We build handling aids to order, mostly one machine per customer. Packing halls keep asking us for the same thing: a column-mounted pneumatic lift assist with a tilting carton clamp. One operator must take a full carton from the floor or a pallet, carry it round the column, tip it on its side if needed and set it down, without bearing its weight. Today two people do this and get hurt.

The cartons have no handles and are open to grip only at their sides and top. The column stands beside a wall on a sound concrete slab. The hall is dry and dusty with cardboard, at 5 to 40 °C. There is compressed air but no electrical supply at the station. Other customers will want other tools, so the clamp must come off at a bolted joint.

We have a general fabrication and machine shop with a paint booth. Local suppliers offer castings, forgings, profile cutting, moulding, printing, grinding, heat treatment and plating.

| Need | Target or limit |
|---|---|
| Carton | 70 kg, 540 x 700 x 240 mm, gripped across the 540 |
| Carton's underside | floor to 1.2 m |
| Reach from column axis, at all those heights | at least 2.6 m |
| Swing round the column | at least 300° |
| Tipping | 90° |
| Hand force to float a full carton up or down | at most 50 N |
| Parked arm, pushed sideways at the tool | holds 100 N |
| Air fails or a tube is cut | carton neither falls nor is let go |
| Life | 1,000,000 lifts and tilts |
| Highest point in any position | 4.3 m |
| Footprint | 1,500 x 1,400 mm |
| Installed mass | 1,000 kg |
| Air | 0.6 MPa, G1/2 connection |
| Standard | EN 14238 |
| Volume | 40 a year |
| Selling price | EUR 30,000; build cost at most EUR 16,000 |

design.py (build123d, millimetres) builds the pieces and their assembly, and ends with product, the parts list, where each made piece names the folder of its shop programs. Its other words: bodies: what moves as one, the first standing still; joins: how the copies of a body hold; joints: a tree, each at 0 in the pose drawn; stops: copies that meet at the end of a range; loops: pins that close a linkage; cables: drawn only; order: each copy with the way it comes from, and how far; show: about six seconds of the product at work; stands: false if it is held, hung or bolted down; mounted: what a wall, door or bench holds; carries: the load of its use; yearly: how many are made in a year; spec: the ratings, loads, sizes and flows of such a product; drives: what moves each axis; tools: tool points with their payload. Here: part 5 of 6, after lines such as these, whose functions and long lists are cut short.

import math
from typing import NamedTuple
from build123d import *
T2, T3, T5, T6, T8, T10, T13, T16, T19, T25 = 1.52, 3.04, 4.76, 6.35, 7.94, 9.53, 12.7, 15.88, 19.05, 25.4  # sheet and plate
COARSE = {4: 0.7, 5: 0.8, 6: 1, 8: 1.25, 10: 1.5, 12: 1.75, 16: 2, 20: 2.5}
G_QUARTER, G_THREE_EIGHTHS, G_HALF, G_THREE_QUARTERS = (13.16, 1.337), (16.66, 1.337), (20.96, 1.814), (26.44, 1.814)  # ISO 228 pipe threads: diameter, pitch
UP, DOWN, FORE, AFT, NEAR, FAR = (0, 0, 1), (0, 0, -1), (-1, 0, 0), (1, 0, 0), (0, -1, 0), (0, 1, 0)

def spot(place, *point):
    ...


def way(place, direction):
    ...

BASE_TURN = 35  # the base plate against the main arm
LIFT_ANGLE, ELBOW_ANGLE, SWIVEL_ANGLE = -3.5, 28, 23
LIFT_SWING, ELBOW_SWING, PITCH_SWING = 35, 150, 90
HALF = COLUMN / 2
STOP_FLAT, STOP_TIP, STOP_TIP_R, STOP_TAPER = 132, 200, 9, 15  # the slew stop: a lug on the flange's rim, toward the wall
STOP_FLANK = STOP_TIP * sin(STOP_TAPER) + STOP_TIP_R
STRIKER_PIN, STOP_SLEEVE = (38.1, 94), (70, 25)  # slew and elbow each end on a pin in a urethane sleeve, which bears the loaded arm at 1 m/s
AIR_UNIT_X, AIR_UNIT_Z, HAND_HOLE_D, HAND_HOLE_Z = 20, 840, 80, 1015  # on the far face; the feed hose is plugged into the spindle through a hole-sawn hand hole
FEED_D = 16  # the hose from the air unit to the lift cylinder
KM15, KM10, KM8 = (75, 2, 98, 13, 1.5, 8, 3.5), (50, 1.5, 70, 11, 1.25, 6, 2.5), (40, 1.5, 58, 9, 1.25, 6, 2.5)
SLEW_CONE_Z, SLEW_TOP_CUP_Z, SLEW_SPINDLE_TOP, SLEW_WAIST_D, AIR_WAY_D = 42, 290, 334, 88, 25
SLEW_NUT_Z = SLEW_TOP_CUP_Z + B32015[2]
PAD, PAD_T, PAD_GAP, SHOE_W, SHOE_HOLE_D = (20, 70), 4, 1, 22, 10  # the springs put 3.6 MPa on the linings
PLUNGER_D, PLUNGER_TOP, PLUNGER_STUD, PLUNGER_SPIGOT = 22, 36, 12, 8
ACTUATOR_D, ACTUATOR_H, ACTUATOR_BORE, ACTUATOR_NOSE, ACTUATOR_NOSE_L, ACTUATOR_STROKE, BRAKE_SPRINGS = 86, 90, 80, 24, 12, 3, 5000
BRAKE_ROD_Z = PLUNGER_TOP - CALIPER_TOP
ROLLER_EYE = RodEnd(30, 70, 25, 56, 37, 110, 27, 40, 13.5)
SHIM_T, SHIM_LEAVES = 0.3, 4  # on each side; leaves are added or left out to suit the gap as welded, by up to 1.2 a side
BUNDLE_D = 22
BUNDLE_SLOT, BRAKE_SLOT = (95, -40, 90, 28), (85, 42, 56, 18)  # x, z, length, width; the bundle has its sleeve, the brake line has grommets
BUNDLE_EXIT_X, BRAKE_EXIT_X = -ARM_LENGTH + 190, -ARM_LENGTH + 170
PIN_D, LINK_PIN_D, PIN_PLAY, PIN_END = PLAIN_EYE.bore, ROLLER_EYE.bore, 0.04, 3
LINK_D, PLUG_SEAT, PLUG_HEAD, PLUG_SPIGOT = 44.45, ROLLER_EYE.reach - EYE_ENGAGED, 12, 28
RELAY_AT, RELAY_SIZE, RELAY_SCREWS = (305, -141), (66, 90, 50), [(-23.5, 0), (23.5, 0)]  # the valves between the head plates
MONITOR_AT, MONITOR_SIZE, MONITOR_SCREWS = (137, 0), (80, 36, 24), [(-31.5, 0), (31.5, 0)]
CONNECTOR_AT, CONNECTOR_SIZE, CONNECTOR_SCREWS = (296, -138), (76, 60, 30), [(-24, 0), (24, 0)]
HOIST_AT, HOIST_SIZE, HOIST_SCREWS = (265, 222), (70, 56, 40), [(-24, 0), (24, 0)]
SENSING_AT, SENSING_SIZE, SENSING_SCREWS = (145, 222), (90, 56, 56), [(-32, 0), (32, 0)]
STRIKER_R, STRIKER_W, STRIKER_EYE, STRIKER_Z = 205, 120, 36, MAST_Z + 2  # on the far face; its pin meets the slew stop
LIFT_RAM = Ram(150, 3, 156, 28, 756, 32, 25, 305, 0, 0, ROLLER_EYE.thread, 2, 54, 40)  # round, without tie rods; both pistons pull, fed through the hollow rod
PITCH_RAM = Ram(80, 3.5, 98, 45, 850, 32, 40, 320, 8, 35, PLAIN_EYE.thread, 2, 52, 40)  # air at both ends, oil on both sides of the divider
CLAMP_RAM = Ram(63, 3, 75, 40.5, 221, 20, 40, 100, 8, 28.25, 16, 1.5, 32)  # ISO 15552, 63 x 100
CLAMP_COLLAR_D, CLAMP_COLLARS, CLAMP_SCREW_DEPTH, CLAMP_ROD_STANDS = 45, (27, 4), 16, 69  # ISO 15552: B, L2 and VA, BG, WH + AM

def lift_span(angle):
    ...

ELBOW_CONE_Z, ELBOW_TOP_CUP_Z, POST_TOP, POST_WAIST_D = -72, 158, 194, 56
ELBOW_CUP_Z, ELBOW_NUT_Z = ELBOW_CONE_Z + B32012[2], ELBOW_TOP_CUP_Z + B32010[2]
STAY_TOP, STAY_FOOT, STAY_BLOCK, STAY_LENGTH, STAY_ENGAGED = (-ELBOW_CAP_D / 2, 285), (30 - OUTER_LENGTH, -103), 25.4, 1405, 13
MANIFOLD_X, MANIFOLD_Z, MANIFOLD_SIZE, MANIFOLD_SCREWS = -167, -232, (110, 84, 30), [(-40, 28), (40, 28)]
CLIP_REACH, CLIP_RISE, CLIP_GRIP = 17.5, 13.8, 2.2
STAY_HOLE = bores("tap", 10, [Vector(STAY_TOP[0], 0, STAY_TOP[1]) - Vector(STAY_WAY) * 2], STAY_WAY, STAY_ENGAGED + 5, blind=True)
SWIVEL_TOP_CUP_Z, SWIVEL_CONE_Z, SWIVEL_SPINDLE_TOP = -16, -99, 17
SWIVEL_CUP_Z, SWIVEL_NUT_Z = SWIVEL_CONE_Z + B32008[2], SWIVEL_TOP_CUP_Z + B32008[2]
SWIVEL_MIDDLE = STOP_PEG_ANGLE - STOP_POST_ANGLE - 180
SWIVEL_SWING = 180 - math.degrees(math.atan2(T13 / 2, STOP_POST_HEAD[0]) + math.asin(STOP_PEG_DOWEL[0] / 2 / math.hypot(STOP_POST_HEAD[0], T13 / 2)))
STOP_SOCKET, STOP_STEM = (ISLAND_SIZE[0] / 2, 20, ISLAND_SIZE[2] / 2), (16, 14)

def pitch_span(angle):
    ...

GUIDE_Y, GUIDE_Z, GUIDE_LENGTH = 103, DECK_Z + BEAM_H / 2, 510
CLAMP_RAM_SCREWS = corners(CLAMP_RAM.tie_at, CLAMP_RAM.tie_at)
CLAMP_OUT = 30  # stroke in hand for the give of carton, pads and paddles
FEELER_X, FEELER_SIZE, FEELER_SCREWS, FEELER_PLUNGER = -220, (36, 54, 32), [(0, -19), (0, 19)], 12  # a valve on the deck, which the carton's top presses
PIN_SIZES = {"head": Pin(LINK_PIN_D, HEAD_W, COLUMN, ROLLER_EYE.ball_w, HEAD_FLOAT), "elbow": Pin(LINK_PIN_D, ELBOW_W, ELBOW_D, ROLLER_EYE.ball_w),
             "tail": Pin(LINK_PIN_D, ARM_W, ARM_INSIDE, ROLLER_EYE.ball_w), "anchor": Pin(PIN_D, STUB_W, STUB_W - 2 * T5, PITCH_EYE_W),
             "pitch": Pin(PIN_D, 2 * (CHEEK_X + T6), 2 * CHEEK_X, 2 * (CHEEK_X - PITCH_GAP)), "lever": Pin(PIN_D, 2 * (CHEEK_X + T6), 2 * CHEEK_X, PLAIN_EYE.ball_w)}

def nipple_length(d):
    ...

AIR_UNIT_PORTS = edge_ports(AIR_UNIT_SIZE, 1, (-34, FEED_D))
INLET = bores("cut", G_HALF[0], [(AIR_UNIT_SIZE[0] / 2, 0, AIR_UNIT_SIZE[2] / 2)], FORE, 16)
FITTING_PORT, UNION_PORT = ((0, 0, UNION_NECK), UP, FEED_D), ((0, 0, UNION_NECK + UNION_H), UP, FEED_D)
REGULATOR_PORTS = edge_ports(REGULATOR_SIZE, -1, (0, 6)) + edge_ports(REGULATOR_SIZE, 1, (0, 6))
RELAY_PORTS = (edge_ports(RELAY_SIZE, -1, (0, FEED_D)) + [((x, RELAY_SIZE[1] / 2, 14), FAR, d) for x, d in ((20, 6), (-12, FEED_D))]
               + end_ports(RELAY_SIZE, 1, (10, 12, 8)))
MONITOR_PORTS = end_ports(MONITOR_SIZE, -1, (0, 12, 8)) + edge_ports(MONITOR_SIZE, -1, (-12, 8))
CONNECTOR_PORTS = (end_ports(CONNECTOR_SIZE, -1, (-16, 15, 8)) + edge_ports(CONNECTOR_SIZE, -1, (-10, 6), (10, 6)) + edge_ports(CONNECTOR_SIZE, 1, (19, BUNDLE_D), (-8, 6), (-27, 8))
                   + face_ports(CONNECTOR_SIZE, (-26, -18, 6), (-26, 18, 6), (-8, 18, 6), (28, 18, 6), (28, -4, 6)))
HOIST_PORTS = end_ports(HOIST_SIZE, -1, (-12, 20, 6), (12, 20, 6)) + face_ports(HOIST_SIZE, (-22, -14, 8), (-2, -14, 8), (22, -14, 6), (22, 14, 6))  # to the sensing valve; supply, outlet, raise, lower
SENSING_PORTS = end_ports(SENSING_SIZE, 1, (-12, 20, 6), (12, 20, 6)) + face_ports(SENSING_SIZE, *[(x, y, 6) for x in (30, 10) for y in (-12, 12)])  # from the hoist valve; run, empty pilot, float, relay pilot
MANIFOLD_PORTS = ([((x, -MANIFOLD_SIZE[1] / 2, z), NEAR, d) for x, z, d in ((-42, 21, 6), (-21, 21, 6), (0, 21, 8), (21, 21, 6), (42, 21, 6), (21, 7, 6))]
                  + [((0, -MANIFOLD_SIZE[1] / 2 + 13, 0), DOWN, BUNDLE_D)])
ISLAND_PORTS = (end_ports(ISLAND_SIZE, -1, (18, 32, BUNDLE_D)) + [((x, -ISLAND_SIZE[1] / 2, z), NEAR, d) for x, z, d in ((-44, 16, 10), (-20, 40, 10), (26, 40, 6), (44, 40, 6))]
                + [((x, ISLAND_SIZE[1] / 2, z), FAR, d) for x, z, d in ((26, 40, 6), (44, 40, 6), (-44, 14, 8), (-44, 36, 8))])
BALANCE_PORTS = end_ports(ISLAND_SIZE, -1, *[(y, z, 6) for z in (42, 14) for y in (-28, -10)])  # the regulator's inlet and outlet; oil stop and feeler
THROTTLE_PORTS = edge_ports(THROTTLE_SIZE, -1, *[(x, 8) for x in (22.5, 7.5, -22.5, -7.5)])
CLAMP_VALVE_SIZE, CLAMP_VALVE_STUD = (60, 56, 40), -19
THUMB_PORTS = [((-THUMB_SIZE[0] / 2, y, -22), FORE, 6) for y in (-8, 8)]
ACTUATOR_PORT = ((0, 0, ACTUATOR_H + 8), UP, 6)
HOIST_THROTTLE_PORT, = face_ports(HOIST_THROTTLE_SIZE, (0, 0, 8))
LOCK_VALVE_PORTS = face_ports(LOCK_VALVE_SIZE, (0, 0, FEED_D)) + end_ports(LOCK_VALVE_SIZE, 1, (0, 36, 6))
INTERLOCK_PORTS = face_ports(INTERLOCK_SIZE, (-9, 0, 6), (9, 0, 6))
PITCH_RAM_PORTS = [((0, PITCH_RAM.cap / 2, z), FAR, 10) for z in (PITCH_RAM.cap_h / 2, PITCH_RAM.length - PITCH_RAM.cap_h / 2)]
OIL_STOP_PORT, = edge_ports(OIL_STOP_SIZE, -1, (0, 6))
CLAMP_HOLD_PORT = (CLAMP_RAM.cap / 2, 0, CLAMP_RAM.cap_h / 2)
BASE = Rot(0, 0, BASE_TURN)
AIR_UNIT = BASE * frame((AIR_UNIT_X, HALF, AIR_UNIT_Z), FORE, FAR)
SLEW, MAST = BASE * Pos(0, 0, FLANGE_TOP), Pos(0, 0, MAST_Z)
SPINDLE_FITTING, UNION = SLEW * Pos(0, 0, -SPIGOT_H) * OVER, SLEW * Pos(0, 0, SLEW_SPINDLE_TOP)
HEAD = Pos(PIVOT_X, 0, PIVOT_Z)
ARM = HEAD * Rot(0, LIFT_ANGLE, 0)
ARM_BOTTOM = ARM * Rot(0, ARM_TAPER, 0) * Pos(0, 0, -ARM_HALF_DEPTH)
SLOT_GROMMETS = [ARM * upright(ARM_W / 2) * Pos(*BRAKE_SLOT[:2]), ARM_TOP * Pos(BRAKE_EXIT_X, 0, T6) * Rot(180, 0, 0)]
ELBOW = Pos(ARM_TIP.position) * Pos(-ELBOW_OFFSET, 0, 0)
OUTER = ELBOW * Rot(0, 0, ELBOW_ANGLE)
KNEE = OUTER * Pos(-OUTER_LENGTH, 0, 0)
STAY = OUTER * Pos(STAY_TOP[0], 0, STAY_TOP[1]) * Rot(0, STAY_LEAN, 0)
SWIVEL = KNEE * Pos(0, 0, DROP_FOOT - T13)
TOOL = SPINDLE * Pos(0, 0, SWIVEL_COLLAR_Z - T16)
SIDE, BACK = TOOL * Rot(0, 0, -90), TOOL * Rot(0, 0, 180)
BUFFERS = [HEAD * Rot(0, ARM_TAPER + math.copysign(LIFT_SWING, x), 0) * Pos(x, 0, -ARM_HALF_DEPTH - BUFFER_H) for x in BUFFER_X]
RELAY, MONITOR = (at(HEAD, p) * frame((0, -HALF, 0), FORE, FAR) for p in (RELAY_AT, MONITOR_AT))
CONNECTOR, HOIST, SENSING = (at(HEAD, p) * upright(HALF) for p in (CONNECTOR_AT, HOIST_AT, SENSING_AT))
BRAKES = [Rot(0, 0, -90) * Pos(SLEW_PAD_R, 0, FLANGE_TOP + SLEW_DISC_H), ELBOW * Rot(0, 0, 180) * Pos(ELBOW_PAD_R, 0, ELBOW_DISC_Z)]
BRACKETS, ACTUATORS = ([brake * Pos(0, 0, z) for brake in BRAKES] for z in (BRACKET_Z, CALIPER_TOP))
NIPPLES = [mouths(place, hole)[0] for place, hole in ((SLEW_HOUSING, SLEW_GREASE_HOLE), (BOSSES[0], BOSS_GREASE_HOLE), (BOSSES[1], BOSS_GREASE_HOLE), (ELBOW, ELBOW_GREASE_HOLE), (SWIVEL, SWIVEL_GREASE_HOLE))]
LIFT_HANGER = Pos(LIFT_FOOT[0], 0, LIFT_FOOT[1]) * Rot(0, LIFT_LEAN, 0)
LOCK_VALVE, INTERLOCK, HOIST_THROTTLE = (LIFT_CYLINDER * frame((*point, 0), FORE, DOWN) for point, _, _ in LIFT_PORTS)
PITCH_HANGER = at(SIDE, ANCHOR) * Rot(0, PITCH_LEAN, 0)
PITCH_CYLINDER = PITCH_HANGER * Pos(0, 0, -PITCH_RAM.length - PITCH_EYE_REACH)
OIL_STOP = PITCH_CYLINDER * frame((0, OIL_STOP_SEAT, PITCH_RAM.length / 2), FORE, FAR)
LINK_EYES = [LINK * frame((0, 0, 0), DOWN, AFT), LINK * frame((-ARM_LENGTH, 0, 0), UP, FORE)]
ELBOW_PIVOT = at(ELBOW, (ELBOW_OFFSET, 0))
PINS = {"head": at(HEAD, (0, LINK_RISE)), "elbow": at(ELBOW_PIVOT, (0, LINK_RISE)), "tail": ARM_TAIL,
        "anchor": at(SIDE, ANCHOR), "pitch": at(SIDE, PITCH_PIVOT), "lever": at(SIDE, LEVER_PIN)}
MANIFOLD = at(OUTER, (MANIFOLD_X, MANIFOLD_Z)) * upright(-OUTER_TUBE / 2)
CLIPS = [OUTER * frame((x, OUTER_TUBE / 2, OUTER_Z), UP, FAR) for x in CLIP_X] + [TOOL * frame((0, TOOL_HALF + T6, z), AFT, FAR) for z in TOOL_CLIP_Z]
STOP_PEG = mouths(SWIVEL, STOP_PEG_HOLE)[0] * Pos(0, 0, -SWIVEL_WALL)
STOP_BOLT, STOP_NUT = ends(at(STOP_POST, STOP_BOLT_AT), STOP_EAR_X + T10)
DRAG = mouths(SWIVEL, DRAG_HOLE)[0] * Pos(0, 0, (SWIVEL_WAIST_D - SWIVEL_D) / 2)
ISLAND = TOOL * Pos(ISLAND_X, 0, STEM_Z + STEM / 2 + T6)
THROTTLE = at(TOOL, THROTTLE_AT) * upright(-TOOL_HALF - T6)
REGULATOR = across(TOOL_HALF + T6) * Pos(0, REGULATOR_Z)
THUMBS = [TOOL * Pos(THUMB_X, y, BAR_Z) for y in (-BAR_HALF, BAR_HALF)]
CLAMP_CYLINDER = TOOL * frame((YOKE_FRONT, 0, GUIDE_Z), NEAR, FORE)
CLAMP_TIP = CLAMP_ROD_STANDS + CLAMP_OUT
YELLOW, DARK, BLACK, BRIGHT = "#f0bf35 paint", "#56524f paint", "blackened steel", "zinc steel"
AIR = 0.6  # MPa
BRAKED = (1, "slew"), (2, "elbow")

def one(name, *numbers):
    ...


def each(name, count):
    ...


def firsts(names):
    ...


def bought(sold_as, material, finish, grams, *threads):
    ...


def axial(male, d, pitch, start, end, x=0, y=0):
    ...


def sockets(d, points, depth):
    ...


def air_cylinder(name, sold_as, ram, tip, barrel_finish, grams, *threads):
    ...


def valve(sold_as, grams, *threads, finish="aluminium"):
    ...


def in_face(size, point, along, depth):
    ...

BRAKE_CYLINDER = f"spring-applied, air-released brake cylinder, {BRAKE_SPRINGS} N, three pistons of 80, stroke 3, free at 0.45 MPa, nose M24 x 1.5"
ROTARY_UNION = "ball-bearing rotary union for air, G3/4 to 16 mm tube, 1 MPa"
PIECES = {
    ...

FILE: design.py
    **air_cylinder("Clamp", "ISO 15552 air cylinder 63 x 100, double acting, ports G3/8, 1 MPa", CLAMP_RAM, CLAMP_TIP, "aluminium", (1400, 230, 670),
                   *sockets(8, CLAMP_RAM_SCREWS, CLAMP_SCREW_DEPTH), in_face(G_THREE_EIGHTHS, CLAMP_HOLD_PORT, FORE, 12)),
    "Brake cylinder": valve(BRAKE_CYLINDER, 1050, axial(True, ACTUATOR_NOSE, 1.5, 0, -ACTUATOR_NOSE_L), finish="#4a3a34 paint"),
    "Brake piston": valve(BRAKE_CYLINDER, 480, axial(False, 8, 1.25, BRAKE_ROD_Z, BRAKE_ROD_Z + PLUNGER_STUD + 2)),
    "Air unit": valve("air service unit G1/2: lockable exhausting shut-off, 5 micron filter, regulator and gauge", 900, in_face(G_HALF, INLET[0].at, FORE, INLET[0].depth), finish="#2b2b2e paint"),
    "Spindle fitting": bought("push-in fitting G3/4 for 16 mm tube", "brass C360", "nickel", 110, axial(True, *G_THREE_QUARTERS, 0, -13)),
    "Union stem": bought(ROTARY_UNION, "stainless steel 303", "steel", 150, axial(True, *G_THREE_QUARTERS, 0, -13)),
    "Union body": valve(ROTARY_UNION, 200),
    "Balance regulator": valve("precision air regulator with gauge, 0.01 to 0.8 MPa", 160, finish="#2b2b2e paint"),
    "Hoist valve": valve("up/down air control: two air-piloted, spring-closed poppets, fill regulator, back-pressure exhaust and signal shuttle, 1 MPa", 420, *sockets(6, HOIST_SCREWS, 14)),
    "Sensing valve": valve("load-sensing valve: normally open 2/2 holding poppet, 0.1 l reservoir, on-delay timer and higher-pressure shuttle, 1 MPa", 520, *sockets(6, SENSING_SCREWS, 14)),
    "Hoist throttle": valve("two-way needle throttle with lock nut, banjo G1/4 for 8 mm tube, 1 MPa", 60, axial(True, *G_QUARTER, 0, -10)),
    "Relay valve": valve("pilot-operated precision relieving regulator G1/2, with a check valve in its inlet and a tapping ahead of that, 1 MPa", 750, *sockets(6, RELAY_SCREWS, 14)),
    "Supply monitor": valve("adjustable 3/2 low-pressure cut-off valve with quick exhaust, 1 MPa", 170, *sockets(6, MONITOR_SCREWS, 14)),
    "Interlock valve": valve("adjustable 3/2 pressure-threshold valve with on-delay, banjo G1/4, 1 MPa", 180, axial(True, *G_QUARTER, 0, -10)),
    "Bundle connector": valve("multi-tube connector block, 6 ways with branches", 340, *sockets(6, CONNECTOR_SCREWS, 14)),
    "Lock valve": valve("2/2 blocking valve, spring-closed and tight both ways, with excess-flow fuse and manual bleed, banjo G1/2, 1 MPa", 320, axial(True, *G_HALF, 0, -10)),
    "Manifold": valve("multi-tube bulkhead manifold, 6 ways", 620),
    "Valve island": valve("air valve island: two spring-centred 5/3 lever valves, self-holding 3/2 toggle, two-hand block, flip-flop, latch, shuttles, AND elements and 5/2 memory valve, 1 MPa", 1300,
                          in_face((STOP_STEM[0], 1.5), STOP_SOCKET, FORE, STOP_STEM[1] + 2), finish="#3a3c42 paint"),
    "Stop button": bought("3/2 air stop valve cartridge with a latching mushroom head, M16 x 1.5", "PA6", "#c0281e plastic", 30, axial(True, STOP_STEM[0], 1.5, 0, -STOP_STEM[1])),
    "Clamp throttle": valve("twin one-way flow control block, 2 in, 2 out, 1 MPa", 480),
    "Clamp valve": valve("pilot-operated check valve with a sequence outlet, banjo G3/8, 1 MPa", 330, axial(True, *G_THREE_EIGHTHS, 0, -10, CLAMP_VALVE_STUD)),
    "Carton feeler": bought("3/2 plunger air valve, spring return, 10 mm overtravel, 1 MPa", "brass C360", "nickel", 400, *sockets(6, FEELER_SCREWS, 14)),
    "Thumb valve": valve("3/2 push-button air valve on a clamp collar for 25.4 tube", 130, finish="#2b2b2e paint"),
    "Hand hole grommet": bought("push-in membrane grommet for an 80 mm hole in 6.35 plate, pierced 16", "rubber", "black rubber", 28),
    "Access plug": bought("ribbed hole plug 48", "LDPE", "#f0bf35 plastic", 12),
    "Grommet": bought("push-in rubber grommet for a 35 mm hole in 6.35 plate, bore 27", "rubber", "black rubber", 7),
    "Slot grommet": bought("oval push-in rubber grommet for a 56 x 18 slot in 6.35 plate", "rubber", "black rubber", 5),
    "Hose clip": bought("P-clip 22 mm, steel with a rubber liner", "galvanised steel DX51D", BRIGHT, 14),
    "Grip": bought("rubber hand grip for 25.4 tube, 119 long", "rubber", "black rubber", 55),
    "Stem plug": bought("ribbed tube plug for 38.1 square tube", "LDPE", "black plastic", 9),
    "Drop plug": bought("ribbed tube plug for 101.6 square tube", "LDPE", "black plastic", 52),
    "Stay tag": bought("flag marker cable tie 4.8, flag 16 x 55", "PA6", "#f0bf35 plastic", 1.5),
    "Carton": {**bought("corrugated carton 540 x 700 x 240", "card", "#b48f74 paint", 1100), "prop": True},
}

for piece, nut, start, top in (("Slew spindle", KM15, SLEW_NUT_Z, SLEW_SPINDLE_TOP), ("Elbow post", KM10, ELBOW_NUT_Z, POST_TOP), ("Swivel spindle", KM8, SWIVEL_NUT_Z, SWIVEL_SPINDLE_TOP)):
    PIECES[piece]["threads"] = [axial(True, nut[0], nut[1], start, top)]
PIECES["Brake plunger"]["threads"] = [axial(True, 8, COARSE[8], PLUNGER_TOP, PLUNGER_TOP + PLUNGER_STUD)]
PIECES["Link plug"]["threads"] = [axial(False, ROLLER_EYE.thread, 2, 0, PLUG_SPIGOT + PLUG_HEAD)]
PIECES["Elbow cap"]["threads"] = [in_face((h.d, h.pitch), h.at, h.along, h.depth) for h in STAY_HOLE]
PIECES["Carriage"]["threads"] = [axial(False, CLAMP_RAM.thread, CLAMP_RAM.pitch, 0, T19, 0, GUIDE_Z)]

# The pins float between their circlips, and the rod ends' balls on them; each is listed with the link that holds its ends
BODIES = {
    "pedestal": firsts("Floor plate, Base plate, Pedestal tube, Pedestal flange"),
    "union": one("Union body"),
    "mast": firsts("Slew housing, Lower slew cup, Upper slew cup, Slew seal, Grease nipple, Mast tube, Striker, Striker pin, Stop sleeve, Slew brake bracket, Caliper keeper, Near head plate, "
                   "Far head plate, Access plug, Head cover, Mast cover, Relay valve, Supply monitor, Bundle connector, Hoist valve, Sensing valve, Root race, Root pin, Head link pin, Link ball, Cylinder pin, Foot ball")
    + each("Mast ring", 2) + each("Mast bolt", 2) + each("Mast lock bolt", 2) + each("Cylinder lug", 2) + each("Cylinder spacer", 2) + each("Lug screw", 8) + each("Nose plate", 2) + each("Head tie", 2) + each("Lift buffer", 2) + each("Buffer screw", 2)
    + each("Head cover screw", 4) + each("Data plate", 2) + each("Data plate screw", 4) + each("Standoff", 4) + each("Mast cover screw", 4) + each("Head valve screw", 10) + each("Keeper screw", 2)
    + each("Thrust washer", 2) + each("Pivot shim", 2 * SHIM_LEAVES) + each("Pivot cap", 2) + each("Pivot bolt", 2) + each("Link circlip", 2) + each("Head spacer", 2),
    "main arm": firsts("Arm top, Arm bottom, Root boss, Tip boss, Tail pin, Lift ball, Grommet") + each("Arm side", 2) + each("Buffer pad", 2) + each("Slot grommet", 2)
    + each("Needle bearing", 4) + each("Needle seal", 4) + one("Grease nipple", 2, 3) + each("Tail spacer", 2) + one("Link circlip", 5, 6),
    "upper link": one("Link tube") + each("Link plug", 2) + each("Link eye", 2) + each("Link nut", 2),
    "lift cylinder": firsts("Lift cylinder, Lock valve, Interlock valve, Hoist throttle"),
    "lift rod": firsts("Lift piston, Lift eye, Lift rod nut"),
    "elbow": firsts("Elbow housing, Elbow brake bracket, Lower elbow cup, Upper elbow cup, Elbow seal, Tip race, Tip pin, Elbow link pin") + each("Elbow cheek", 2) + each("Elbow spacer", 2)
    + each("Pivot shim", 4 * SHIM_LEAVES)[2 * SHIM_LEAVES:]
    + ["Link ball-2", "Caliper keeper-2", "Striker pin-2", "Stop sleeve-2", "Grease nipple-4"]
    + [f"{name}-{k}" for name in ("Keeper screw", "Thrust washer", "Pivot cap", "Pivot bolt", "Link circlip") for k in (3, 4)],
    **{f"{axis} caliper": [f"{name}-{k}" for name in ("Caliper", "Fixed pad", "Brake cylinder")] for k, axis in BRAKED},
    **{f"{axis} brake": [f"{name}-{k}" for name in ("Brake piston", "Brake plunger", "Brake shoe", "Moving pad")] for k, axis in BRAKED},
    "outer arm": firsts("Elbow post, Key, Lower elbow cone, Upper elbow cone, Elbow tab washer, Elbow nut, Elbow disc, Knuckle tube, Knuckle lid, Neck, Levelling collar, Foot washer, "
                        "Elbow cap, Elbow cap screw, Stay block, Stay rod, Stay nut, Stay lock nut, Stay tag, "
                        "Outer tube, Drop tube, Drop plug, Drop flange, Manifold, Swivel housing, Stop peg, Swivel seal, Drag screw, Drag tip")
    + each("Elbow disc screw", 8) + each("Levelling screw", 4) + each("Foot screw", 3) + each("Knee plate", 2) + each("Manifold screw", 2) + each("Hose clip", 3) + each("Hose clip screw", 3)
    + each("Swivel bolt", 4) + each("Swivel cup", 2) + one("Grease nipple", 5),
    "tool column": firsts("Swivel spindle, Swivel tab washer, Swivel nut, Tool flange, Stop post, Column plate, Tool column, Anchor stub, Stub cap, Handle stem, Stem plug, Handlebar, "
                          "Valve island, Stop button, Clamp throttle, Valve plate, Balance regulator, Anchor pin, Stop bolt, Stop nut")
    + each("Swivel cone", 2) + each("Tool flange screw", 6) + each("Tool bolt", 4) + each("Pivot lug", 2) + each("Grip", 2) + each("Thumb valve", 2) + each("Island screw", 2)
    + each("Weld pad", 6) + each("Throttle screw", 2) + each("Regulator screw", 2) + each("Stop ear", 2) + each("Stop spring", 2)
    + one("Hose clip", 4, 5) + one("Hose clip screw", 4, 5) + each("Bush", 2) + each("Anchor spacer", 2) + each("Circlip", 2),
    "pitch cylinder": firsts("Pitch cylinder, Pitch barrel, Oil stop valve"),
    "pitch rod": firsts("Pitch piston, Rod eye, Rod nut"),
    "yoke": firsts("Rear beam, Front beam, Deck, Carton feeler, Fixed paddle, Paddle pad, Clamp cylinder, Clamp barrel, Clamp valve, Pitch pin, Lever pin, Rod ball, Carton")
    + each("Yoke cheek", 2) + each("Stringer", 2) + each("Paddle lug", 2) + each("Deck screw", 8) + each("Feeler screw", 2) + each("Paddle bolt", 8) + each("Clamp cylinder screw", 4)
    + each("Pitch spacer", 2) + each("Lever spacer", 2) + each("Guide bearing", 2) + each("Floating guide bearing", 2) + each("Guide bearing screw", 16) + one("Circlip", 3, 4, 5, 6),
    "jaw": firsts("Clamp piston, Clamp rod nut, Carriage, Moving paddle") + one("Paddle pad", 2) + each("Guide rod", 2) + each("Guide screw", 2) + each("Carriage screw", 4),
}


def joined(how, these, those):
    return [[a, b, how] for a in these for b in those]


def paired(how, these, those):
    return [[a, b, how] for a, b in zip(these, those)]


HEAD_PLATES = firsts("Near head plate, Far head plate")
# All welds are MIG fillets. Every screw without a lock nut or tab washer is set with medium thread locker.
JOINS = [
    *joined("weld", firsts("Base plate, Pedestal flange") + each("Gusset", 4), one("Pedestal tube")),
    *joined("weld", each("Gusset", 4), one("Base plate")),
    *joined("weld", firsts("Striker, Slew brake bracket") + each("Mast ring", 2) + HEAD_PLATES, one("Mast tube")),
    *paired("weld", one("Slew stop") + each("Striker pin", 2), firsts("Pedestal flange, Striker, Elbow brake bracket")),
    *joined("weld", each("Nose plate", 2) + each("Head tie", 2), HEAD_PLATES),
    *joined("weld", firsts("Arm top, Arm bottom, Root boss, Tip boss") + each("Buffer pad", 2), each("Arm side", 2)),
    *joined("weld", each("Link plug", 2), one("Link tube")),
    *joined("weld", each("Elbow cheek", 2) + one("Elbow brake bracket"), one("Elbow housing")),
    *joined("weld", firsts("Knuckle lid, Levelling collar, Outer tube"), one("Knuckle tube")),
    *joined("weld", one("Neck"), one("Knuckle lid")),
    *joined("weld", firsts("Outer tube, Drop tube, Stay block"), each("Knee plate", 2)),
    *joined("weld", firsts("Outer tube, Drop flange"), one("Drop tube")),
    *joined("weld", firsts("Column plate, Anchor stub, Valve plate") + each("Pivot lug", 2), one("Tool column")),
    *paired("weld", firsts("Stub cap, Handle stem, Handlebar"), ["Anchor stub-1", "Pivot lug-2", "Handle stem-1"]),
    *joined("weld", each("Stop ear", 2), one("Tool flange")),
    *paired("weld", each("Weld pad", 6), 2 * one("Handle stem") + 4 * one("Tool column")),
    *joined("weld", each("Yoke cheek", 2) + firsts("Rear beam, Front beam"), each("Stringer", 2)),
    *paired("weld", each("Paddle lug", 2), each("Stringer", 2)),
    *joined("press", firsts("Lower slew cup, Upper slew cup, Slew seal"), one("Slew housing")),
    *joined("press", firsts("Lower elbow cup, Upper elbow cup, Elbow seal"), one("Elbow housing")),
    *joined("press", each("Swivel cup", 2) + firsts("Swivel seal, Stop peg"), one("Swivel housing")),
    *paired("press", firsts("Lower slew cone, Upper slew cone, Lower elbow cone, Upper elbow cone") + each("Swivel cone", 2), 2 * one("Slew spindle") + 2 * one("Elbow post") + 2 * one("Swivel spindle")),
    *paired("press", each("Needle bearing", 4) + each("Needle seal", 4), 2 * (2 * one("Root boss") + 2 * one("Tip boss"))),
    *paired("press", each("Bush", 2), each("Pivot lug", 2)),
    *paired("press", each("Stop sleeve", 2) + one("Key"), each("Striker pin", 2) + one("Elbow post")),
    *paired("press", firsts("Access plug, Drop plug, Stem plug") + each("Grip", 2), firsts("Far head plate, Drop tube, Handle stem, Handlebar, Handlebar")),
    *paired("snap", firsts("Hand hole grommet, Grommet") + each("Slot grommet", 2), ["Pedestal tube-1", "Arm bottom-1", "Arm side-2", "Arm top-1"]),
    *joined("clamp", each("Thumb valve", 2), one("Handlebar")),
    *joined("tie", one("Stay tag"), one("Stay rod")),
    *paired("glue", each("Fixed pad", 2) + each("Moving pad", 2) + each("Brake shoe", 2), each("Caliper", 2) + each("Brake shoe", 2) + each("Brake plunger", 2)),
    *paired("glue", each("Paddle pad", 2), firsts("Fixed paddle, Moving paddle")),
]


def joint(name, kind, on, moves, place, axis, *limits, **more):
    return {"name": name, "type": kind, "on": on, "moves": moves, "at": list(place.position), "axis": list(way(place, axis)), **({"range": list(limits)} if limits else {}), **more}


def loop(first, second, place):
    return {"between": [first, second], "at": list(place.position), "axis": list(way(place, FAR))}


def stop(name, value, first, second):
    return {"joint": name, "at": value, "between": [first, second]}


SLEW_SHADOW = math.degrees(math.asin((STOP_FLANK + STOP_SLEEVE[0] / 2) / STRIKER_R)) - STOP_TAPER
SLEW_RANGE = BASE_TURN - 90 + SLEW_SHADOW, BASE_TURN + 270 - SLEW_SHADOW
LIFT_RANGE, ELBOW_RANGE, SWIVEL_RANGE = ((-swing - pose, swing - pose) for swing, pose in ((LIFT_SWING, LIFT_ANGLE), (ELBOW_SWING, ELBOW_ANGLE), (SWIVEL_SWING, SWIVEL_ANGLE - SWIVEL_MIDDLE)))
CLAMP_RANGE = 0, CLAMP_RAM.stroke - CLAMP_OUT
JOINTS = [
    joint("slew", "hinge", "pedestal", "mast", SLEW, UP, *SLEW_RANGE),
    joint("union", "hinge", "pedestal", "union", UNION, UP),
    joint("lift", "hinge", "mast", "main arm", HEAD, FAR, *LIFT_RANGE),
    joint("link pivot", "hinge", "mast", "upper link", PINS["head"], FAR),
    joint("tip pivot", "hinge", "main arm", "elbow", ELBOW_PIVOT, FAR),
    joint("cylinder pivot", "hinge", "mast", "lift cylinder", LIFT_HANGER, FAR),
    joint("lift stroke", "slide", "lift cylinder", "lift rod", LIFT_HANGER, DOWN),
    joint("elbow", "hinge", "elbow", "outer arm", ELBOW, UP, *ELBOW_RANGE),
    joint("swivel", "hinge", "outer arm", "tool column", SWIVEL, UP, *SWIVEL_RANGE, holds_by=["Drag tip-1", "Swivel spindle-1"]),
    joint("pitch", "hinge", "tool column", "yoke", PINS["pitch"], FAR, 0, PITCH_SWING),
    joint("anchor pivot", "hinge", "tool column", "pitch cylinder", PITCH_HANGER, FAR),
    joint("pitch stroke", "slide", "pitch cylinder", "pitch rod", PITCH_HANGER, DOWN),
    joint("clamp", "slide", "yoke", "jaw", CLAMP_CYLINDER, DOWN, *CLAMP_RANGE),
    *[joint(f"{axis} float", "slide", on, f"{axis} caliper", BRAKES[k - 1], UP, 0, PAD_GAP, holds_by="load") for (k, axis), on in zip(BRAKED, ("mast", "elbow"))],
    *[joint(f"{axis} brake", "slide", f"{axis} caliper", f"{axis} brake", BRAKES[k - 1], DOWN, 0, PAD_GAP, after={f"{axis} float": PAD_GAP}) for k, axis in BRAKED],
]
STOPS = [
    *[stop("slew", angle, "Stop sleeve-1", "Slew stop-1") for angle in SLEW_RANGE],
    stop("lift", LIFT_RANGE[0], "Arm bottom-1", "Lift buffer-2"),
    stop("lift", LIFT_RANGE[1], "Arm bottom-1", "Lift buffer-1"),
    *[stop("elbow", angle, "Knuckle lid-1", "Stop sleeve-2") for angle in ELBOW_RANGE],
    *[stop("swivel", angle, "Stop post-1", "Stop peg-1") for angle in SWIVEL_RANGE],
    stop("pitch", 0, "Pitch piston-1", "Pitch cylinder-1"),
    stop("pitch", PITCH_SWING, "Pitch piston-1", "Pitch cylinder-1"),
    stop("clamp", CLAMP_RANGE[0], "Paddle pad-2", "Carton-1"),
    stop("clamp", CLAMP_RANGE[1], "Clamp piston-1", "Clamp cylinder-1"),
    *[stop(f"{axis} float", rise, f"{pad}-{k}", f"{axis.title()} disc-1") for k, axis in BRAKED for rise, pad in ((0, "Moving pad"), (PAD_GAP, "Fixed pad"))],
    *[stop(f"{axis} brake", 0, f"Brake piston-{k}", f"Brake cylinder-{k}") for k, axis in BRAKED],
    *[stop(f"{axis} brake", PAD_GAP, f"Moving pad-{k}", f"{axis.title()} disc-1") for k, axis in BRAKED],
]


def thrust(bore, rod=0):
    """Newtons on a piston at the supply's pressure."""
    return AIR * math.pi * (bore ** 2 - rod ** 2) / 4


def leverage(spans, angle):
    """Metres of stroke for each radian of the joint."""
    return abs(spans(angle + 0.5)[0] - spans(angle - 0.5)[0]) / math.radians(1) / 1000


def drive(name, fixed, moving, rating, speed, **more):
    return {"joint": name, "by": [fixed, moving], "rated": round(rating), "peak": round(rating), "speed": speed, **more}


DRIVES = [
    drive("lift", "Lift cylinder-1", "Lift piston-1", 2 * thrust(LIFT_RAM.bore, LIFT_RAM.rod) * leverage(lift_span, LIFT_ANGLE), 20, brake=True),
    drive("pitch", "Pitch cylinder-1", "Pitch piston-1", thrust(PITCH_RAM.bore, PITCH_RAM.rod) * leverage(pitch_span, 0), 30, brake=True),
    drive("clamp", "Clamp cylinder-1", "Clamp piston-1", thrust(CLAMP_RAM.bore, CLAMP_RAM.rod), 100, brake=True),
    *[drive(f"{axis} brake", f"Brake cylinder-{k}", f"Brake piston-{k}", BRAKE_SPRINGS, 10) for k, axis in BRAKED],
]

WORLD = Pos(0, 0, 0)


def put(copies, side=UP, travel=70, place=WORLD):
    return {"put": copies, "from": list(way(place, side)), "travel": travel}


def swing_in(copies, place, *moves):
    return {"put": copies, "path": [list(way(place, move)) for move in moves]}


def sides(copies, travel=50, place=WORLD):
    """The first half from the near side, the second from the far side."""
    half = len(copies) // 2
    return [put(copies[:half], NEAR, travel, place), put(copies[half:], FAR, travel, place)]


def group(name, first, *steps):
    return {"group": name, "steps": [{"put": first}, *steps]}


def spindle_steps(axis, lower, upper, spindle, length):
    """Into a housing: lower bearing, seal and spindle from below; upper bearing, tab washer and nut from above."""
    return [put(lower, DOWN, 90), put(one(f"{axis} seal"), DOWN), put(spindle, DOWN, length), put(upper, UP, 150), put(one(f"{axis} tab washer"), UP, 150), put(one(f"{axis} nut"), UP, 150)]


def brake_steps(k):
    """The caliper is built on the bench, and slid into its fork with air on the cylinder."""
    brake = BRAKES[k - 1]
    return [group(f"brake cylinder {k}", one("Brake cylinder", k) + one("Brake piston", k), put(one("Brake plunger", k), DOWN)),
            group(f"caliper {k}", one("Caliper", k), put([f"@brake cylinder {k}"], UP, 80), swing_in(one("Brake shoe", k), brake, (0, 0, -PLUNGER_SPIGOT - 1), (-50, 0, 0)),
                  put(one("Moving pad", k) + one("Fixed pad", k), FORE, 50, brake)),
            put([f"@caliper {k}"], AFT, 90, brake), put(one("Caliper keeper", k), AFT, 40, brake), put(one("Keeper screw", 2 * k - 1, 2 * k), AFT, 40, brake)]


def nipple_step(k):
    return put(one("Grease nipple", k), UP, 40, NIPPLES[k - 1])


def pivot_steps_in(k, pin, side):
    """Thrust washers and shims slide in from this side; pin, caps and bolts follow."""
    leaves = range(2 * SHIM_LEAVES * (k - 1) + 1, 2 * SHIM_LEAVES * k, 2)
    return [put(one("Thrust washer", 2 * k - 1, 2 * k), side, 140), *[put(one("Pivot shim", j, j + 1), side, 140) for j in leaves], put(one(pin), NEAR, 230),
            *sides(one("Pivot cap", 2 * k - 1, 2 * k)), *sides(one("Pivot bolt", 2 * k - 1, 2 * k))]


def pin_steps_in(name, which, side=NEAR, place=WORLD):
    pin = PIN_SIZES[which]
    k = 2 * [other for other in PIN_SIZES if PIN_SIZES[other].d == pin.d].index(which)
    return [put(one(name), side, pin.grip + 60, place), *sides(one("Circlip" if pin.d == PIN_D else "Link circlip", k + 1, k + 2), 12, place)]


def ram_parts(name):
    return firsts(f"{name} cylinder, {name} barrel, {name} piston")


ORDER = [
    group("pedestal", one("Pedestal tube"), put(one("Base plate"), DOWN), put(one("Pedestal flange")), put(one("Slew stop"), AFT, 70, BASE),
          *[put(one("Gusset", k + 1), AFT, 200, BASE * Rot(0, 0, 45 + 90 * k)) for k in range(4)]),
    group("mast", one("Mast tube"), put(one("Mast ring", 2), DOWN, 260), put(one("Mast ring"), DOWN, 100), put(one("Striker"), FAR), put(one("Slew brake bracket"), NEAR),
          put(one("Near head plate"), NEAR), put(each("Nose plate", 2) + each("Head tie", 2), FAR, 220), put(one("Far head plate"), FAR), put(one("Striker pin"), UP, 110), put(one("Stop sleeve"), DOWN)),
    group("main arm", one("Arm bottom"), *sides(each("Arm side", 2)), put(each("Buffer pad", 2), UP, 170, ARM), put(one("Arm top"), UP, 70, ARM), put(firsts("Root boss, Tip boss"), NEAR, 200),
          nipple_step(2), nipple_step(3), *[put(one(name, k, k + 2), side) for name in ("Needle bearing", "Needle seal") for k, side in ((1, NEAR), (2, FAR))],
          put(firsts("Root race, Tip race"), NEAR, 200), *[put(one("Slot grommet", k), DOWN, 30, SLOT_GROMMETS[k - 1]) for k in (1, 2)]),
    *[group(f"link eye {k}", one("Link eye", k) + one("Link ball", k), put(one("Link nut", k), DOWN, 60, LINK_EYES[k - 1])) for k in (1, 2)],
    group("upper link", one("Link tube"), *[put(part, UP, 60, LINK_EYES[k - 1]) for k in (1, 2) for part in (one("Link plug", k), [f"@link eye {k}"])]),
    group("lift cylinder", firsts("Lift cylinder, Lift piston, Foot ball"), put(firsts("Lock valve, Interlock valve, Hoist throttle"), DOWN, 40, LIFT_HANGER), put(one("Lift rod nut"), DOWN, 70, LIFT_HANGER),
          put(firsts("Lift eye, Lift ball"), DOWN, 70, LIFT_HANGER), put(one("Cylinder pin"), FAR, 120), *sides(each("Cylinder spacer", 2), 90), *sides(each("Cylinder lug", 2))),
    group("slew spindle", one("Slew spindle"), put(one("Slew disc"), UP, 360), put(one("Spindle ring"), UP, 330), put(each("Spindle bolt", 8), DOWN), put(one("Spindle fitting"), DOWN)),
    group("slew unit", one("Slew housing"), *spindle_steps("Slew", firsts("Lower slew cone, Lower slew cup"), firsts("Upper slew cone, Upper slew cup"), ["@slew spindle"], 330),
          put(firsts("Union stem, Union body"))),
    group("elbow post", one("Elbow post"), put(one("Elbow disc"), DOWN, 200), put(each("Elbow disc screw", 8), DOWN, 200), put(one("Key"), NEAR, 40, OUTER)),
    group("elbow", one("Elbow housing"), *sides(each("Elbow cheek", 2)), put(one("Elbow brake bracket"), FORE), put(one("Striker pin", 2), UP, 110), nipple_step(4),
          *spindle_steps("Elbow", firsts("Lower elbow cone, Lower elbow cup"), firsts("Upper elbow cone, Upper elbow cup"), ["@elbow post"], 320), put(one("Stop sleeve", 2), DOWN),
          put(one("Elbow cap"), UP, 110), put(one("Elbow cap screw"), UP, 130)),
    group("outer arm", one("Knuckle tube"), put(one("Knuckle lid")), put(one("Neck")), put(one("Levelling collar"), DOWN), put(one("Outer tube"), FORE, 70, OUTER),
          put(one("Drop tube"), FORE, 70, OUTER), put(one("Drop flange"), DOWN), *sides(each("Knee plate", 2), 50, OUTER), put(one("Stay block"), UP, 120),
          swing_in(one("Drop plug"), OUTER, (0, 0, 15), (-130, 0, 0))),
    group("swivel", one("Swivel housing"), put(one("Stop peg"), UP, 50, STOP_PEG), nipple_step(5),
          *spindle_steps("Swivel", firsts("Swivel cone, Swivel cup"), ["Swivel cone-2", "Swivel cup-2"], one("Swivel spindle"), 150), put(firsts("Drag screw, Drag tip"), UP, 40, DRAG)),
    group("tool flange", one("Tool flange"), put(each("Stop ear", 2)), put(one("Stop post")), put(each("Stop spring", 2)), put(one("Stop bolt"), UP, 110, STOP_BOLT), put(one("Stop nut"), UP, 30, STOP_NUT)),
    group("tool column", one("Tool column"), put(one("Column plate")), put(one("Anchor stub"), AFT, 70, SIDE), put(one("Stub cap"), AFT, 70, SIDE), *sides(each("Pivot lug", 2), 50, SIDE),
          put(firsts("Handle stem, Valve plate"), AFT, 70, TOOL), put(one("Handlebar"), DOWN), put(each("Weld pad", 2)), *sides(one("Weld pad", 3, 4, 5, 6), 50, TOOL), *sides(each("Bush", 2), 50, SIDE)),
    group("pitch cylinder", ram_parts("Pitch") + one("Oil stop valve"), put(one("Rod nut"), DOWN, 70, PITCH_HANGER), put(firsts("Rod eye, Rod ball"), DOWN, 70, PITCH_HANGER)),
    group("clamp", one("Stringer"), put(firsts("Rear beam, Front beam") + each("Yoke cheek", 2), FAR, 70, TOOL), put(one("Stringer", 2), FAR, 70, TOOL), put(each("Paddle lug", 2), FORE, 70, TOOL),
          swing_in(ram_parts("Clamp"), TOOL, (-CLAMP_TIP - 1.5, 0, 0), (0, 0, -120)), put(each("Clamp cylinder screw", 4), AFT, 130, TOOL), swing_in(one("Clamp valve"), TOOL, (0, -15, 0), (0, 0, -90)),
          *[step for k, side in ((1, FORE), (2, AFT)) for step in (put(one("Guide bearing", k) + one("Floating guide bearing", k), side, 70, TOOL),
                                                                   put([f"Guide bearing screw-{4 * k + j}" for j in (-3, -2, -1, 0, 5, 6, 7, 8)], side, 40, TOOL))],
          put(one("Clamp rod nut"), AFT, 50, TOOL), put(one("Carriage"), AFT, 50, TOOL), put(each("Guide rod", 2), AFT, GUIDE_LENGTH + 20, TOOL),
          put(one("Deck"), DOWN), put(one("Carton feeler")), put(each("Deck screw", 8) + each("Feeler screw", 2), DOWN), put(one("Fixed paddle"), FORE, 50, TOOL), put(each("Paddle bolt", 8), FORE, 50, TOOL),
          put(one("Moving paddle"), AFT, 50, TOOL), put(each("Guide screw", 2) + each("Carriage screw", 4), AFT, 50, TOOL), put(one("Paddle pad"), AFT, 30, TOOL), put(one("Paddle pad", 2), FORE, 30, TOOL)),

    {"put": one("Floor plate")}, put(["@pedestal"]), put(each("Levelling jack", 4) + each("Base bolt", 4)), put(one("Air unit"), FAR, 70, BASE), put(each("Air unit screw", 2), FAR, 80, BASE),
    put(["@slew unit"]), *[swing_in(one("Slew bolt", 2 * k + 1, 2 * k + 2), BASE * Rot(0, 0, 90 * k), (0, 0, -70), (300, 0, 0)) for k in range(4)], put(one("Hand hole grommet"), FAR, 40, BASE),
    put(["@mast"], UP, 400), *[put(one(name, k), side) for name, ways in (("Mast bolt", (FORE, AFT)), ("Mast lock bolt", (AFT, FORE))) for k, side in enumerate(ways, 1)],
    nipple_step(1), *brake_steps(1),
    put(["@lift cylinder"], UP, 1560), *sides(each("Lug screw", 8)),
    *[put(one(name, k), UP, 60, BUFFERS[k - 1]) for k in (1, 2) for name in ("Lift buffer", "Buffer screw")],
    put(firsts("Relay valve, Supply monitor, Bundle connector"), AFT, 280), put(firsts("Hoist valve, Sensing valve"), UP, 130),
    put(each("Head valve screw", 4), NEAR), put(each("Head valve screw", 10)[4:], FAR), put(each("Standoff", 4), AFT),
    put(["@main arm"], FORE, 420, ARM), put(one("Grommet"), DOWN, 30, ARM_BOTTOM), *pivot_steps_in(1, "Root pin", FORE),
    put(each("Tail spacer", 2), AFT, 130), *pin_steps_in("Tail pin", "tail", FAR), put(one("Access plug"), FAR, 40),
    put(["@elbow"], FORE, 200), *pivot_steps_in(2, "Tip pin", AFT), *brake_steps(2),
    put(["@upper link"], UP, 90), put(each("Head spacer", 2) + each("Elbow spacer", 2)), *pin_steps_in("Head link pin", "head"), *pin_steps_in("Elbow link pin", "elbow"),
    put(["@outer arm"], DOWN, 180), put(one("Foot washer"), DOWN), put(each("Foot screw", 3), DOWN), *[put(one("Levelling screw", k + 1), AFT, 50, OUTER * Rot(0, 0, 90 * k)) for k in range(4)],
    put(one("Stay rod"), DOWN, STAY_LENGTH + 80, STAY), put(one("Stay nut"), DOWN, 110, STAY), put(one("Stay lock nut"), DOWN, 110, STAY), {"put": one("Stay tag"), "in_place": "tied"},
    put(["@swivel"], DOWN), put(each("Swivel bolt", 4), DOWN, 140), put(["@tool flange"], DOWN, 110), put(each("Tool flange screw", 6), DOWN),
    put(one("Manifold"), NEAR, 50, OUTER), put(each("Manifold screw", 2), NEAR, 50, OUTER), put(each("Hose clip", 3), FAR, 50, OUTER), put(each("Hose clip screw", 3), FAR, 50, OUTER),
    put(["@tool column"], DOWN), swing_in(one("Tool bolt", 1, 4), TOOL, (0, 0, -40), (150, 0, 0)), swing_in(one("Tool bolt", 2, 3), TOOL, (0, 0, -40), (-150, 0, 0)),
    put(each("Thumb valve", 2), AFT, 180, TOOL), put(each("Grip", 2) + one("Stem plug"), AFT, 130, TOOL),
    put(one("Valve island")), put(one("Stop button"), AFT, 40, TOOL), put(each("Island screw", 2), UP, 80), put(one("Clamp throttle"), NEAR, 50, TOOL), put(each("Throttle screw", 2), NEAR, 50, TOOL),
    put(one("Balance regulator"), AFT, 50, TOOL), put(each("Regulator screw", 2), AFT, 70, TOOL),
    put(one("Hose clip", 4, 5), FAR, 50, TOOL), put(one("Hose clip screw", 4, 5), FAR, 50, TOOL),
    *[swing_in(one("Anchor spacer", k), SIDE, (0, y, 0), (0, 0, -100)) for k, y in ((1, 15), (2, -15))], put(["@pitch cylinder"], DOWN, 100, PITCH_HANGER), *pin_steps_in("Anchor pin", "anchor", NEAR, SIDE),
    put(["@clamp"], DOWN, 250), put(each("Pitch spacer", 2), FORE, 70, SIDE), *pin_steps_in("Pitch pin", "pitch", NEAR, SIDE),
    put(each("Lever spacer", 2), AFT, 70, SIDE), *pin_steps_in("Lever pin", "lever", NEAR, SIDE),
    put(one("Mast cover"), AFT), put(each("Mast cover screw", 4), AFT), put(one("Head cover"), AFT, 90), put(each("Head cover screw", 4), AFT),
    *sides(each("Data plate", 2)), *sides(each("Data plate screw", 4)), put(one("Carton"), DOWN, 260),
]


def plug(body, place, port):
    """A hose's end in a push-in port: where it bottoms, and where it leaves the port."""
    mouth, along, d = port
    return [(body, spot(place, *(Vector(mouth) + Vector(along) * reach)), way(place, along)) for reach in (1, nipple_length(d))]


def via(body, place, *points):
    """Points (x, y, z) on a hose's way, or (x, y, z, direction) where something guides it."""
    return [(body, spot(place, *p[:3]), way(place, p[3]) if len(p) > 3 else None) for p in points]


def hose(d, finish, start, *rest):
    *middle, end = rest
    stations = start + [station for part in middle for station in part] + [(body, point, tuple(-Vector(along))) for body, point, along in end[::-1]]
    points = [Vector(point) for _, point, _ in stations]

    def heading(k):
        before, after = points[k] - points[k - 1], points[k + 1] - points[k]
        return before.normalized() * after.length + after.normalized() * before.length

    return {"d": d, "finish": finish, "through": [[body, list(point), list((Vector(along) if along else heading(k)).normalized())] for k, (body, point, along) in enumerate(stations)]}


GREY_HOSE, YELLOW_HOSE, BLACK_HOSE = "#8793a0 plastic", "#d9c27a plastic", "black rubber"
FAN_AT, FAN_WAY = (MANIFOLD_X + 25, -66, -400), Vector(-1, 0, 3)
FAN_ROOT = via("outer arm", OUTER, (*FAN_AT, FAN_WAY))
# The only supply is plant air, 0.6 MPa, at the air unit's G1/2 inlet: about 140 Nl/min on average and 950 while the load is lifted briskly by hand. There are no electrics.
#   The lift balances the empty tool at 0.33 MPa and 70 kg at 0.45; a tenth of a MPa is 580 N at the tool.
#   16 mm: air unit (exhausting shut-off, filter, regulator) > hollow slew spindle > rotary union > relay valve > lock valve, in a port of the lift cylinder.
#   The check in the relay's inlet bridges a dip of the supply. After a lock-out the cylinder is emptied by the lock valve's manual bleed, with the tool on the floor.
#   Tool supply: the tapping ahead of that check > supply monitor, which exhausts it under 0.47 MPa > bundle connector > hoist valve and bundle.
#   Six tubes in one sleeve, from the connector through the main arm and the manifold to the valve island: 8 mm tool supply and set-down signal out; empty pilot, raise, lower and run signal back.
#   Run signal: the island's toggle > both brakes, interlock valve and sensing valve. It holds itself on, so after a stop or a loss of air nothing moves until it is thrown again.
#   The red stop button, like a failed supply or the lock-out, exhausts the whole island. Lock valve and hoist valve then shut both ways, springs set both brakes, the oil stop valve
#   locks the tilt, levers and thumb valves are dead, and the check in the clamp cylinder's port keeps the grip.
#   Gripping: both thumbs > two-hand block > flip-flop > memory valve > clamp throttle > clamp valve > clamp cylinder. It leaves the balance as it is.
#   At 0.5 MPa the clamp valve's sequence outlet feeds the carton feeler, whose signal sets the island's latch. The latch lets "raise" through; only opening the clamp resets it.
#   Hoisting: the hoist lever > raise or lower > hoist valve > hoist throttle, in a second port of the cylinder. The lock valve is shut meanwhile, so all air passes the throttle and any load,
#   an empty carton too, moves at 0.1 to 0.2 m/s. The hoist valve fills to 0.5 MPa at most, which is 100 kg, and empties to 0.26 at least.
#   Floating: 2 s after hoisting ends, the sensing valve traps the cylinder's pressure, which is the weight that hangs there. The higher of that and the balance regulator's empty pilot
#   works the relay, and the lock valve opens. The trapped pressure stays until the next hoisting, whatever the feeler does. The lock valve's fuse shuts if the arm runs away at over 0.6 m/s.
#   Letting go: with the clamp shut, both thumbs give "lower". A hanging load sinks through the throttle, and its weight keeps the cylinder over 0.32 MPa, however light the carton is.
#   The interlock valve, in the third port, gives the set-down signal after 1 s under 0.275 MPa: only then does something carry the carton and 35 kg of the tool as well.
#   Only that signal, with both thumbs, opens the clamp; a cut tube or a stop gives none. The sensing valve then traps less than the empty pilot, and the tool floats empty.
#   The tilt lever feeds one end of the pitch cylinder and opens the oil stop valve.
HOSES = [
    hose(FEED_D, BLACK_HOSE, plug("pedestal", AIR_UNIT, AIR_UNIT_PORTS[0]),
         via("pedestal", BASE, (42, 138, 966, UP), (AIR_UNIT_X, HALF - T6 / 2, HAND_HOLE_Z, NEAR)), plug("pedestal", SPINDLE_FITTING, FITTING_PORT)),
    hose(FEED_D, BLACK_HOSE, plug("union", UNION, UNION_PORT), via("mast", WORLD, (HALF - T8 / 2, 0, 1683, (1, 0, 1)), (122, -30, 1830), (126, -64, 2000, UP), (127, -64, 2366, UP), (146, -64, 2450, UP)),
         plug("mast", RELAY, RELAY_PORTS[0])),
    hose(FEED_D, BLACK_HOSE, plug("mast", RELAY, RELAY_PORTS[2]), via("mast", HEAD, (319, -24, -26, FAR), (316, 27, -78, DOWN)), plug("lift cylinder", LOCK_VALVE, LOCK_VALVE_PORTS[0])),
    hose(8, YELLOW_HOSE, plug("mast", RELAY, RELAY_PORTS[3]), via("mast", HEAD, (225, -77, -66, UP)), plug("mast", MONITOR, MONITOR_PORTS[0])),
    hose(8, YELLOW_HOSE, plug("mast", MONITOR, MONITOR_PORTS[1]), via("mast", HEAD, (132, -65, -161), (137, -15, -198), (152, 28, -202)), plug("mast", CONNECTOR, CONNECTOR_PORTS[0])),
    hose(8, YELLOW_HOSE, plug("mast", CONNECTOR, CONNECTOR_PORTS[5]), via("mast", HEAD, (287, 60, -22), (290, 11, 78), (263, -8, 164)), plug("mast", HOIST, HOIST_PORTS[2])),
    hose(6, YELLOW_HOSE, plug("mast", CONNECTOR, CONNECTOR_PORTS[9]), via("mast", HEAD, (331, -37, 3), (322, -40, 77)), plug("mast", HOIST, HOIST_PORTS[4])),
    hose(6, YELLOW_HOSE, plug("mast", CONNECTOR, CONNECTOR_PORTS[10]), via("mast", HEAD, (331, 7, -115), (337, 0, 31), (302, -12, 189)), plug("mast", HOIST, HOIST_PORTS[5])),
    hose(8, YELLOW_HOSE, plug("mast", HOIST, HOIST_PORTS[3]), via("mast", HEAD, (272, -16, 163), (292, -11, 14), (257, 30, -118), (238, 42, -161)), plug("lift cylinder", HOIST_THROTTLE, HOIST_THROTTLE_PORT)),
    *[hose(6, YELLOW_HOSE, plug("mast", HOIST, HOIST_PORTS[k]), plug("mast", SENSING, SENSING_PORTS[k])) for k in (0, 1)],
    hose(6, YELLOW_HOSE, plug("mast", CONNECTOR, CONNECTOR_PORTS[7]), via("mast", HEAD, (287, 0, -84), (297, -8, 38), (211, -30, 172)), plug("mast", SENSING, SENSING_PORTS[2])),
    hose(6, YELLOW_HOSE, plug("mast", CONNECTOR, CONNECTOR_PORTS[8]), via("mast", HEAD, (296, 2, -72), (299, 25, 59), (217, -24, 183)), plug("mast", SENSING, SENSING_PORTS[3])),
    hose(6, YELLOW_HOSE, plug("mast", SENSING, SENSING_PORTS[4]), via("mast", HEAD, (200, -46, 183), (281, -45, 66), (297, -27, -79), (339, -20, -214), (329, -19, -261)),
         plug("lift cylinder", LOCK_VALVE, LOCK_VALVE_PORTS[1])),
    hose(6, YELLOW_HOSE, plug("mast", SENSING, SENSING_PORTS[5]), via("mast", HEAD, (200, -65, 141), (263, -75, 5)), plug("mast", RELAY, RELAY_PORTS[1])),
    hose(6, YELLOW_HOSE, plug("mast", CONNECTOR, CONNECTOR_PORTS[6]), via("mast", HEAD, (263, 19, -175)), plug("lift cylinder", INTERLOCK, INTERLOCK_PORTS[0])),
    # the set-down tube bows toward the cover, and draws on that slack as the cylinder rocks forward at both ends of the lift
    hose(6, YELLOW_HOSE, plug("mast", CONNECTOR, CONNECTOR_PORTS[1]), via("mast", HEAD, (297, 69, -202, (8, -6, -7)), (303, 54, -213, (-1, -7, -4))),
         via("lift cylinder", HEAD, (292, 40, -224, (-8, -3, -5))), plug("lift cylinder", INTERLOCK, INTERLOCK_PORTS[1])),
    hose(6, BLACK_HOSE, plug("mast", CONNECTOR, CONNECTOR_PORTS[2]),
         via("mast", WORLD, (146, 78, 2540, DOWN), (134, 78, 2440, DOWN), (126, 68, 2360, DOWN), (122, 68, 1660, DOWN), (112, 10, 1550), (102, -90, 1470), (40, -132, 1400)),
         plug("slew caliper", ACTUATORS[0], ACTUATOR_PORT)),

    hose(6, YELLOW_HOSE, plug("mast", CONNECTOR, CONNECTOR_PORTS[4]), via("mast", HEAD, (282, 80, 10), (220, 84, 85, FORE)),
         via("main arm", ARM, (130, 64, 46), (BRAKE_SLOT[0], 47.6, BRAKE_SLOT[1]), (30, 24, 50), (-100, 0, 50, FORE), (BRAKE_EXIT_X + 70, 0, 46, FORE), (BRAKE_EXIT_X, 0, 65, (-2, 0, 1)), (BRAKE_EXIT_X - 70, 40, 110)),
         via("elbow", ELBOW, (110, 110, 130), (-30, 110, 155), (-92, 35, 130)), plug("elbow caliper", ACTUATORS[1], ACTUATOR_PORT)),
    hose(BUNDLE_D, GREY_HOSE, plug("mast", CONNECTOR, CONNECTOR_PORTS[3]), via("mast", HEAD, (330, 70, 30, UP), (259, 69, 101, FORE)),
         via("main arm", ARM, (190, 68, 32, DOWN), (120, 64, -39, (-3, -1, 0)), (85, 47.6, -41, (-2, -1, 0)), (5, 22, -52, FORE), (-70, 16, -42), (-600, 0, -30, FORE), (BUNDLE_EXIT_X + 75, 0, 8, FORE), (BUNDLE_EXIT_X, 0, -67, DOWN), (BUNDLE_EXIT_X, 0, -85, DOWN)),
         via("elbow", ELBOW, (275, -10, -260), (215, -25, -430), (150, -45, -585), (70, -64, -638), (-5, -85, -585)), via("outer arm", OUTER, (*FAN_AT, -FAN_WAY))),
    *[hose(port[2], GREY_HOSE, FAN_ROOT, plug("outer arm", MANIFOLD, port)) for port in MANIFOLD_PORTS[:-1]],
    hose(BUNDLE_D, GREY_HOSE, plug("outer arm", MANIFOLD, MANIFOLD_PORTS[-1]),
         via("outer arm", OUTER, (MANIFOLD_X, -5, -261, FAR), (MANIFOLD_X - 85, 74, -248)), *[via("outer arm", clip, (0, 10, CLIP_RISE, NEAR), (0, -10, CLIP_RISE, NEAR)) for clip in CLIPS[:3]],
         via("outer arm", KNEE, (160, 80, -212), (110, 105, -295)),
         via("tool column", TOOL, (225, 60, 195), (285, -45, 125), (160, -160, 100), (-20, -155, 105), (-165, -50, 25), (-185, 40, -120), (-75, 90, -235)),
         *[via("tool column", clip, (0, -10, CLIP_RISE, FAR), (0, 10, CLIP_RISE, FAR)) for clip in CLIPS[3:]],
         via("tool column", TOOL, (20, 72, -920), (120, 40, -1010)), plug("tool column", ISLAND, ISLAND_PORTS[0])),
    hose(6, YELLOW_HOSE, plug("tool column", ISLAND, BALANCE_PORTS[0]), via("tool column", TOOL, (115, -14, -960)), plug("tool column", REGULATOR, REGULATOR_PORTS[0])),
    hose(6, YELLOW_HOSE, plug("tool column", ISLAND, BALANCE_PORTS[1]), via("tool column", TOOL, (101, -10, -664)), plug("tool column", REGULATOR, REGULATOR_PORTS[1])),
    hose(10, GREY_HOSE, plug("tool column", ISLAND, ISLAND_PORTS[1]), via("tool column", TOOL, (215, -125, -1010)), plug("pitch cylinder", PITCH_CYLINDER, PITCH_RAM_PORTS[0])),
    hose(10, GREY_HOSE, plug("tool column", ISLAND, ISLAND_PORTS[2]),
         via("tool column", TOOL, (330, -115, -1000), (440, -120, -890), (360, -112, -790), (215, -135, -815), (120, -175, -735), (105, -210, -560), (120, -245, -380), (140, -265, -240)),
         plug("pitch cylinder", PITCH_CYLINDER, PITCH_RAM_PORTS[1])),
    hose(6, YELLOW_HOSE, plug("tool column", ISLAND, BALANCE_PORTS[2]), via("tool column", TOOL, (180, -55, -1025), (125, -95, -920), (80, -165, -770)), plug("pitch cylinder", OIL_STOP, OIL_STOP_PORT)),
    *[hose(6, YELLOW_HOSE, plug("tool column", ISLAND, ISLAND_PORTS[3 + 2 * k + j]),
           via("tool column", TOOL, (362 + 14 * j, (100 - 14 * j) * s, -1035), (398 + 10 * j, 135 * s, -1190 + 14 * j), (440, 180 * s + y, -1265 + 14 * j), (472, 190 * s + y, -1175)),
           plug("tool column", THUMBS[k], THUMB_PORTS[j])) for k, s in enumerate((-1, 1)) for j, y in enumerate((-8, 8))],
    *[hose(8, YELLOW_HOSE, plug("tool column", ISLAND, ISLAND_PORTS[7 + k]),
           via("tool column", TOOL, (230, 100, -1036 + rise, FORE), (0, 100, -1033 + rise), (-80, 45, -1005 + rise), (-82, -38, -950 + rise), (-10 - 15 * k, -73, -800 + rise)),
           plug("tool column", THROTTLE, THROTTLE_PORTS[k])) for k, rise in enumerate((0, 22))],
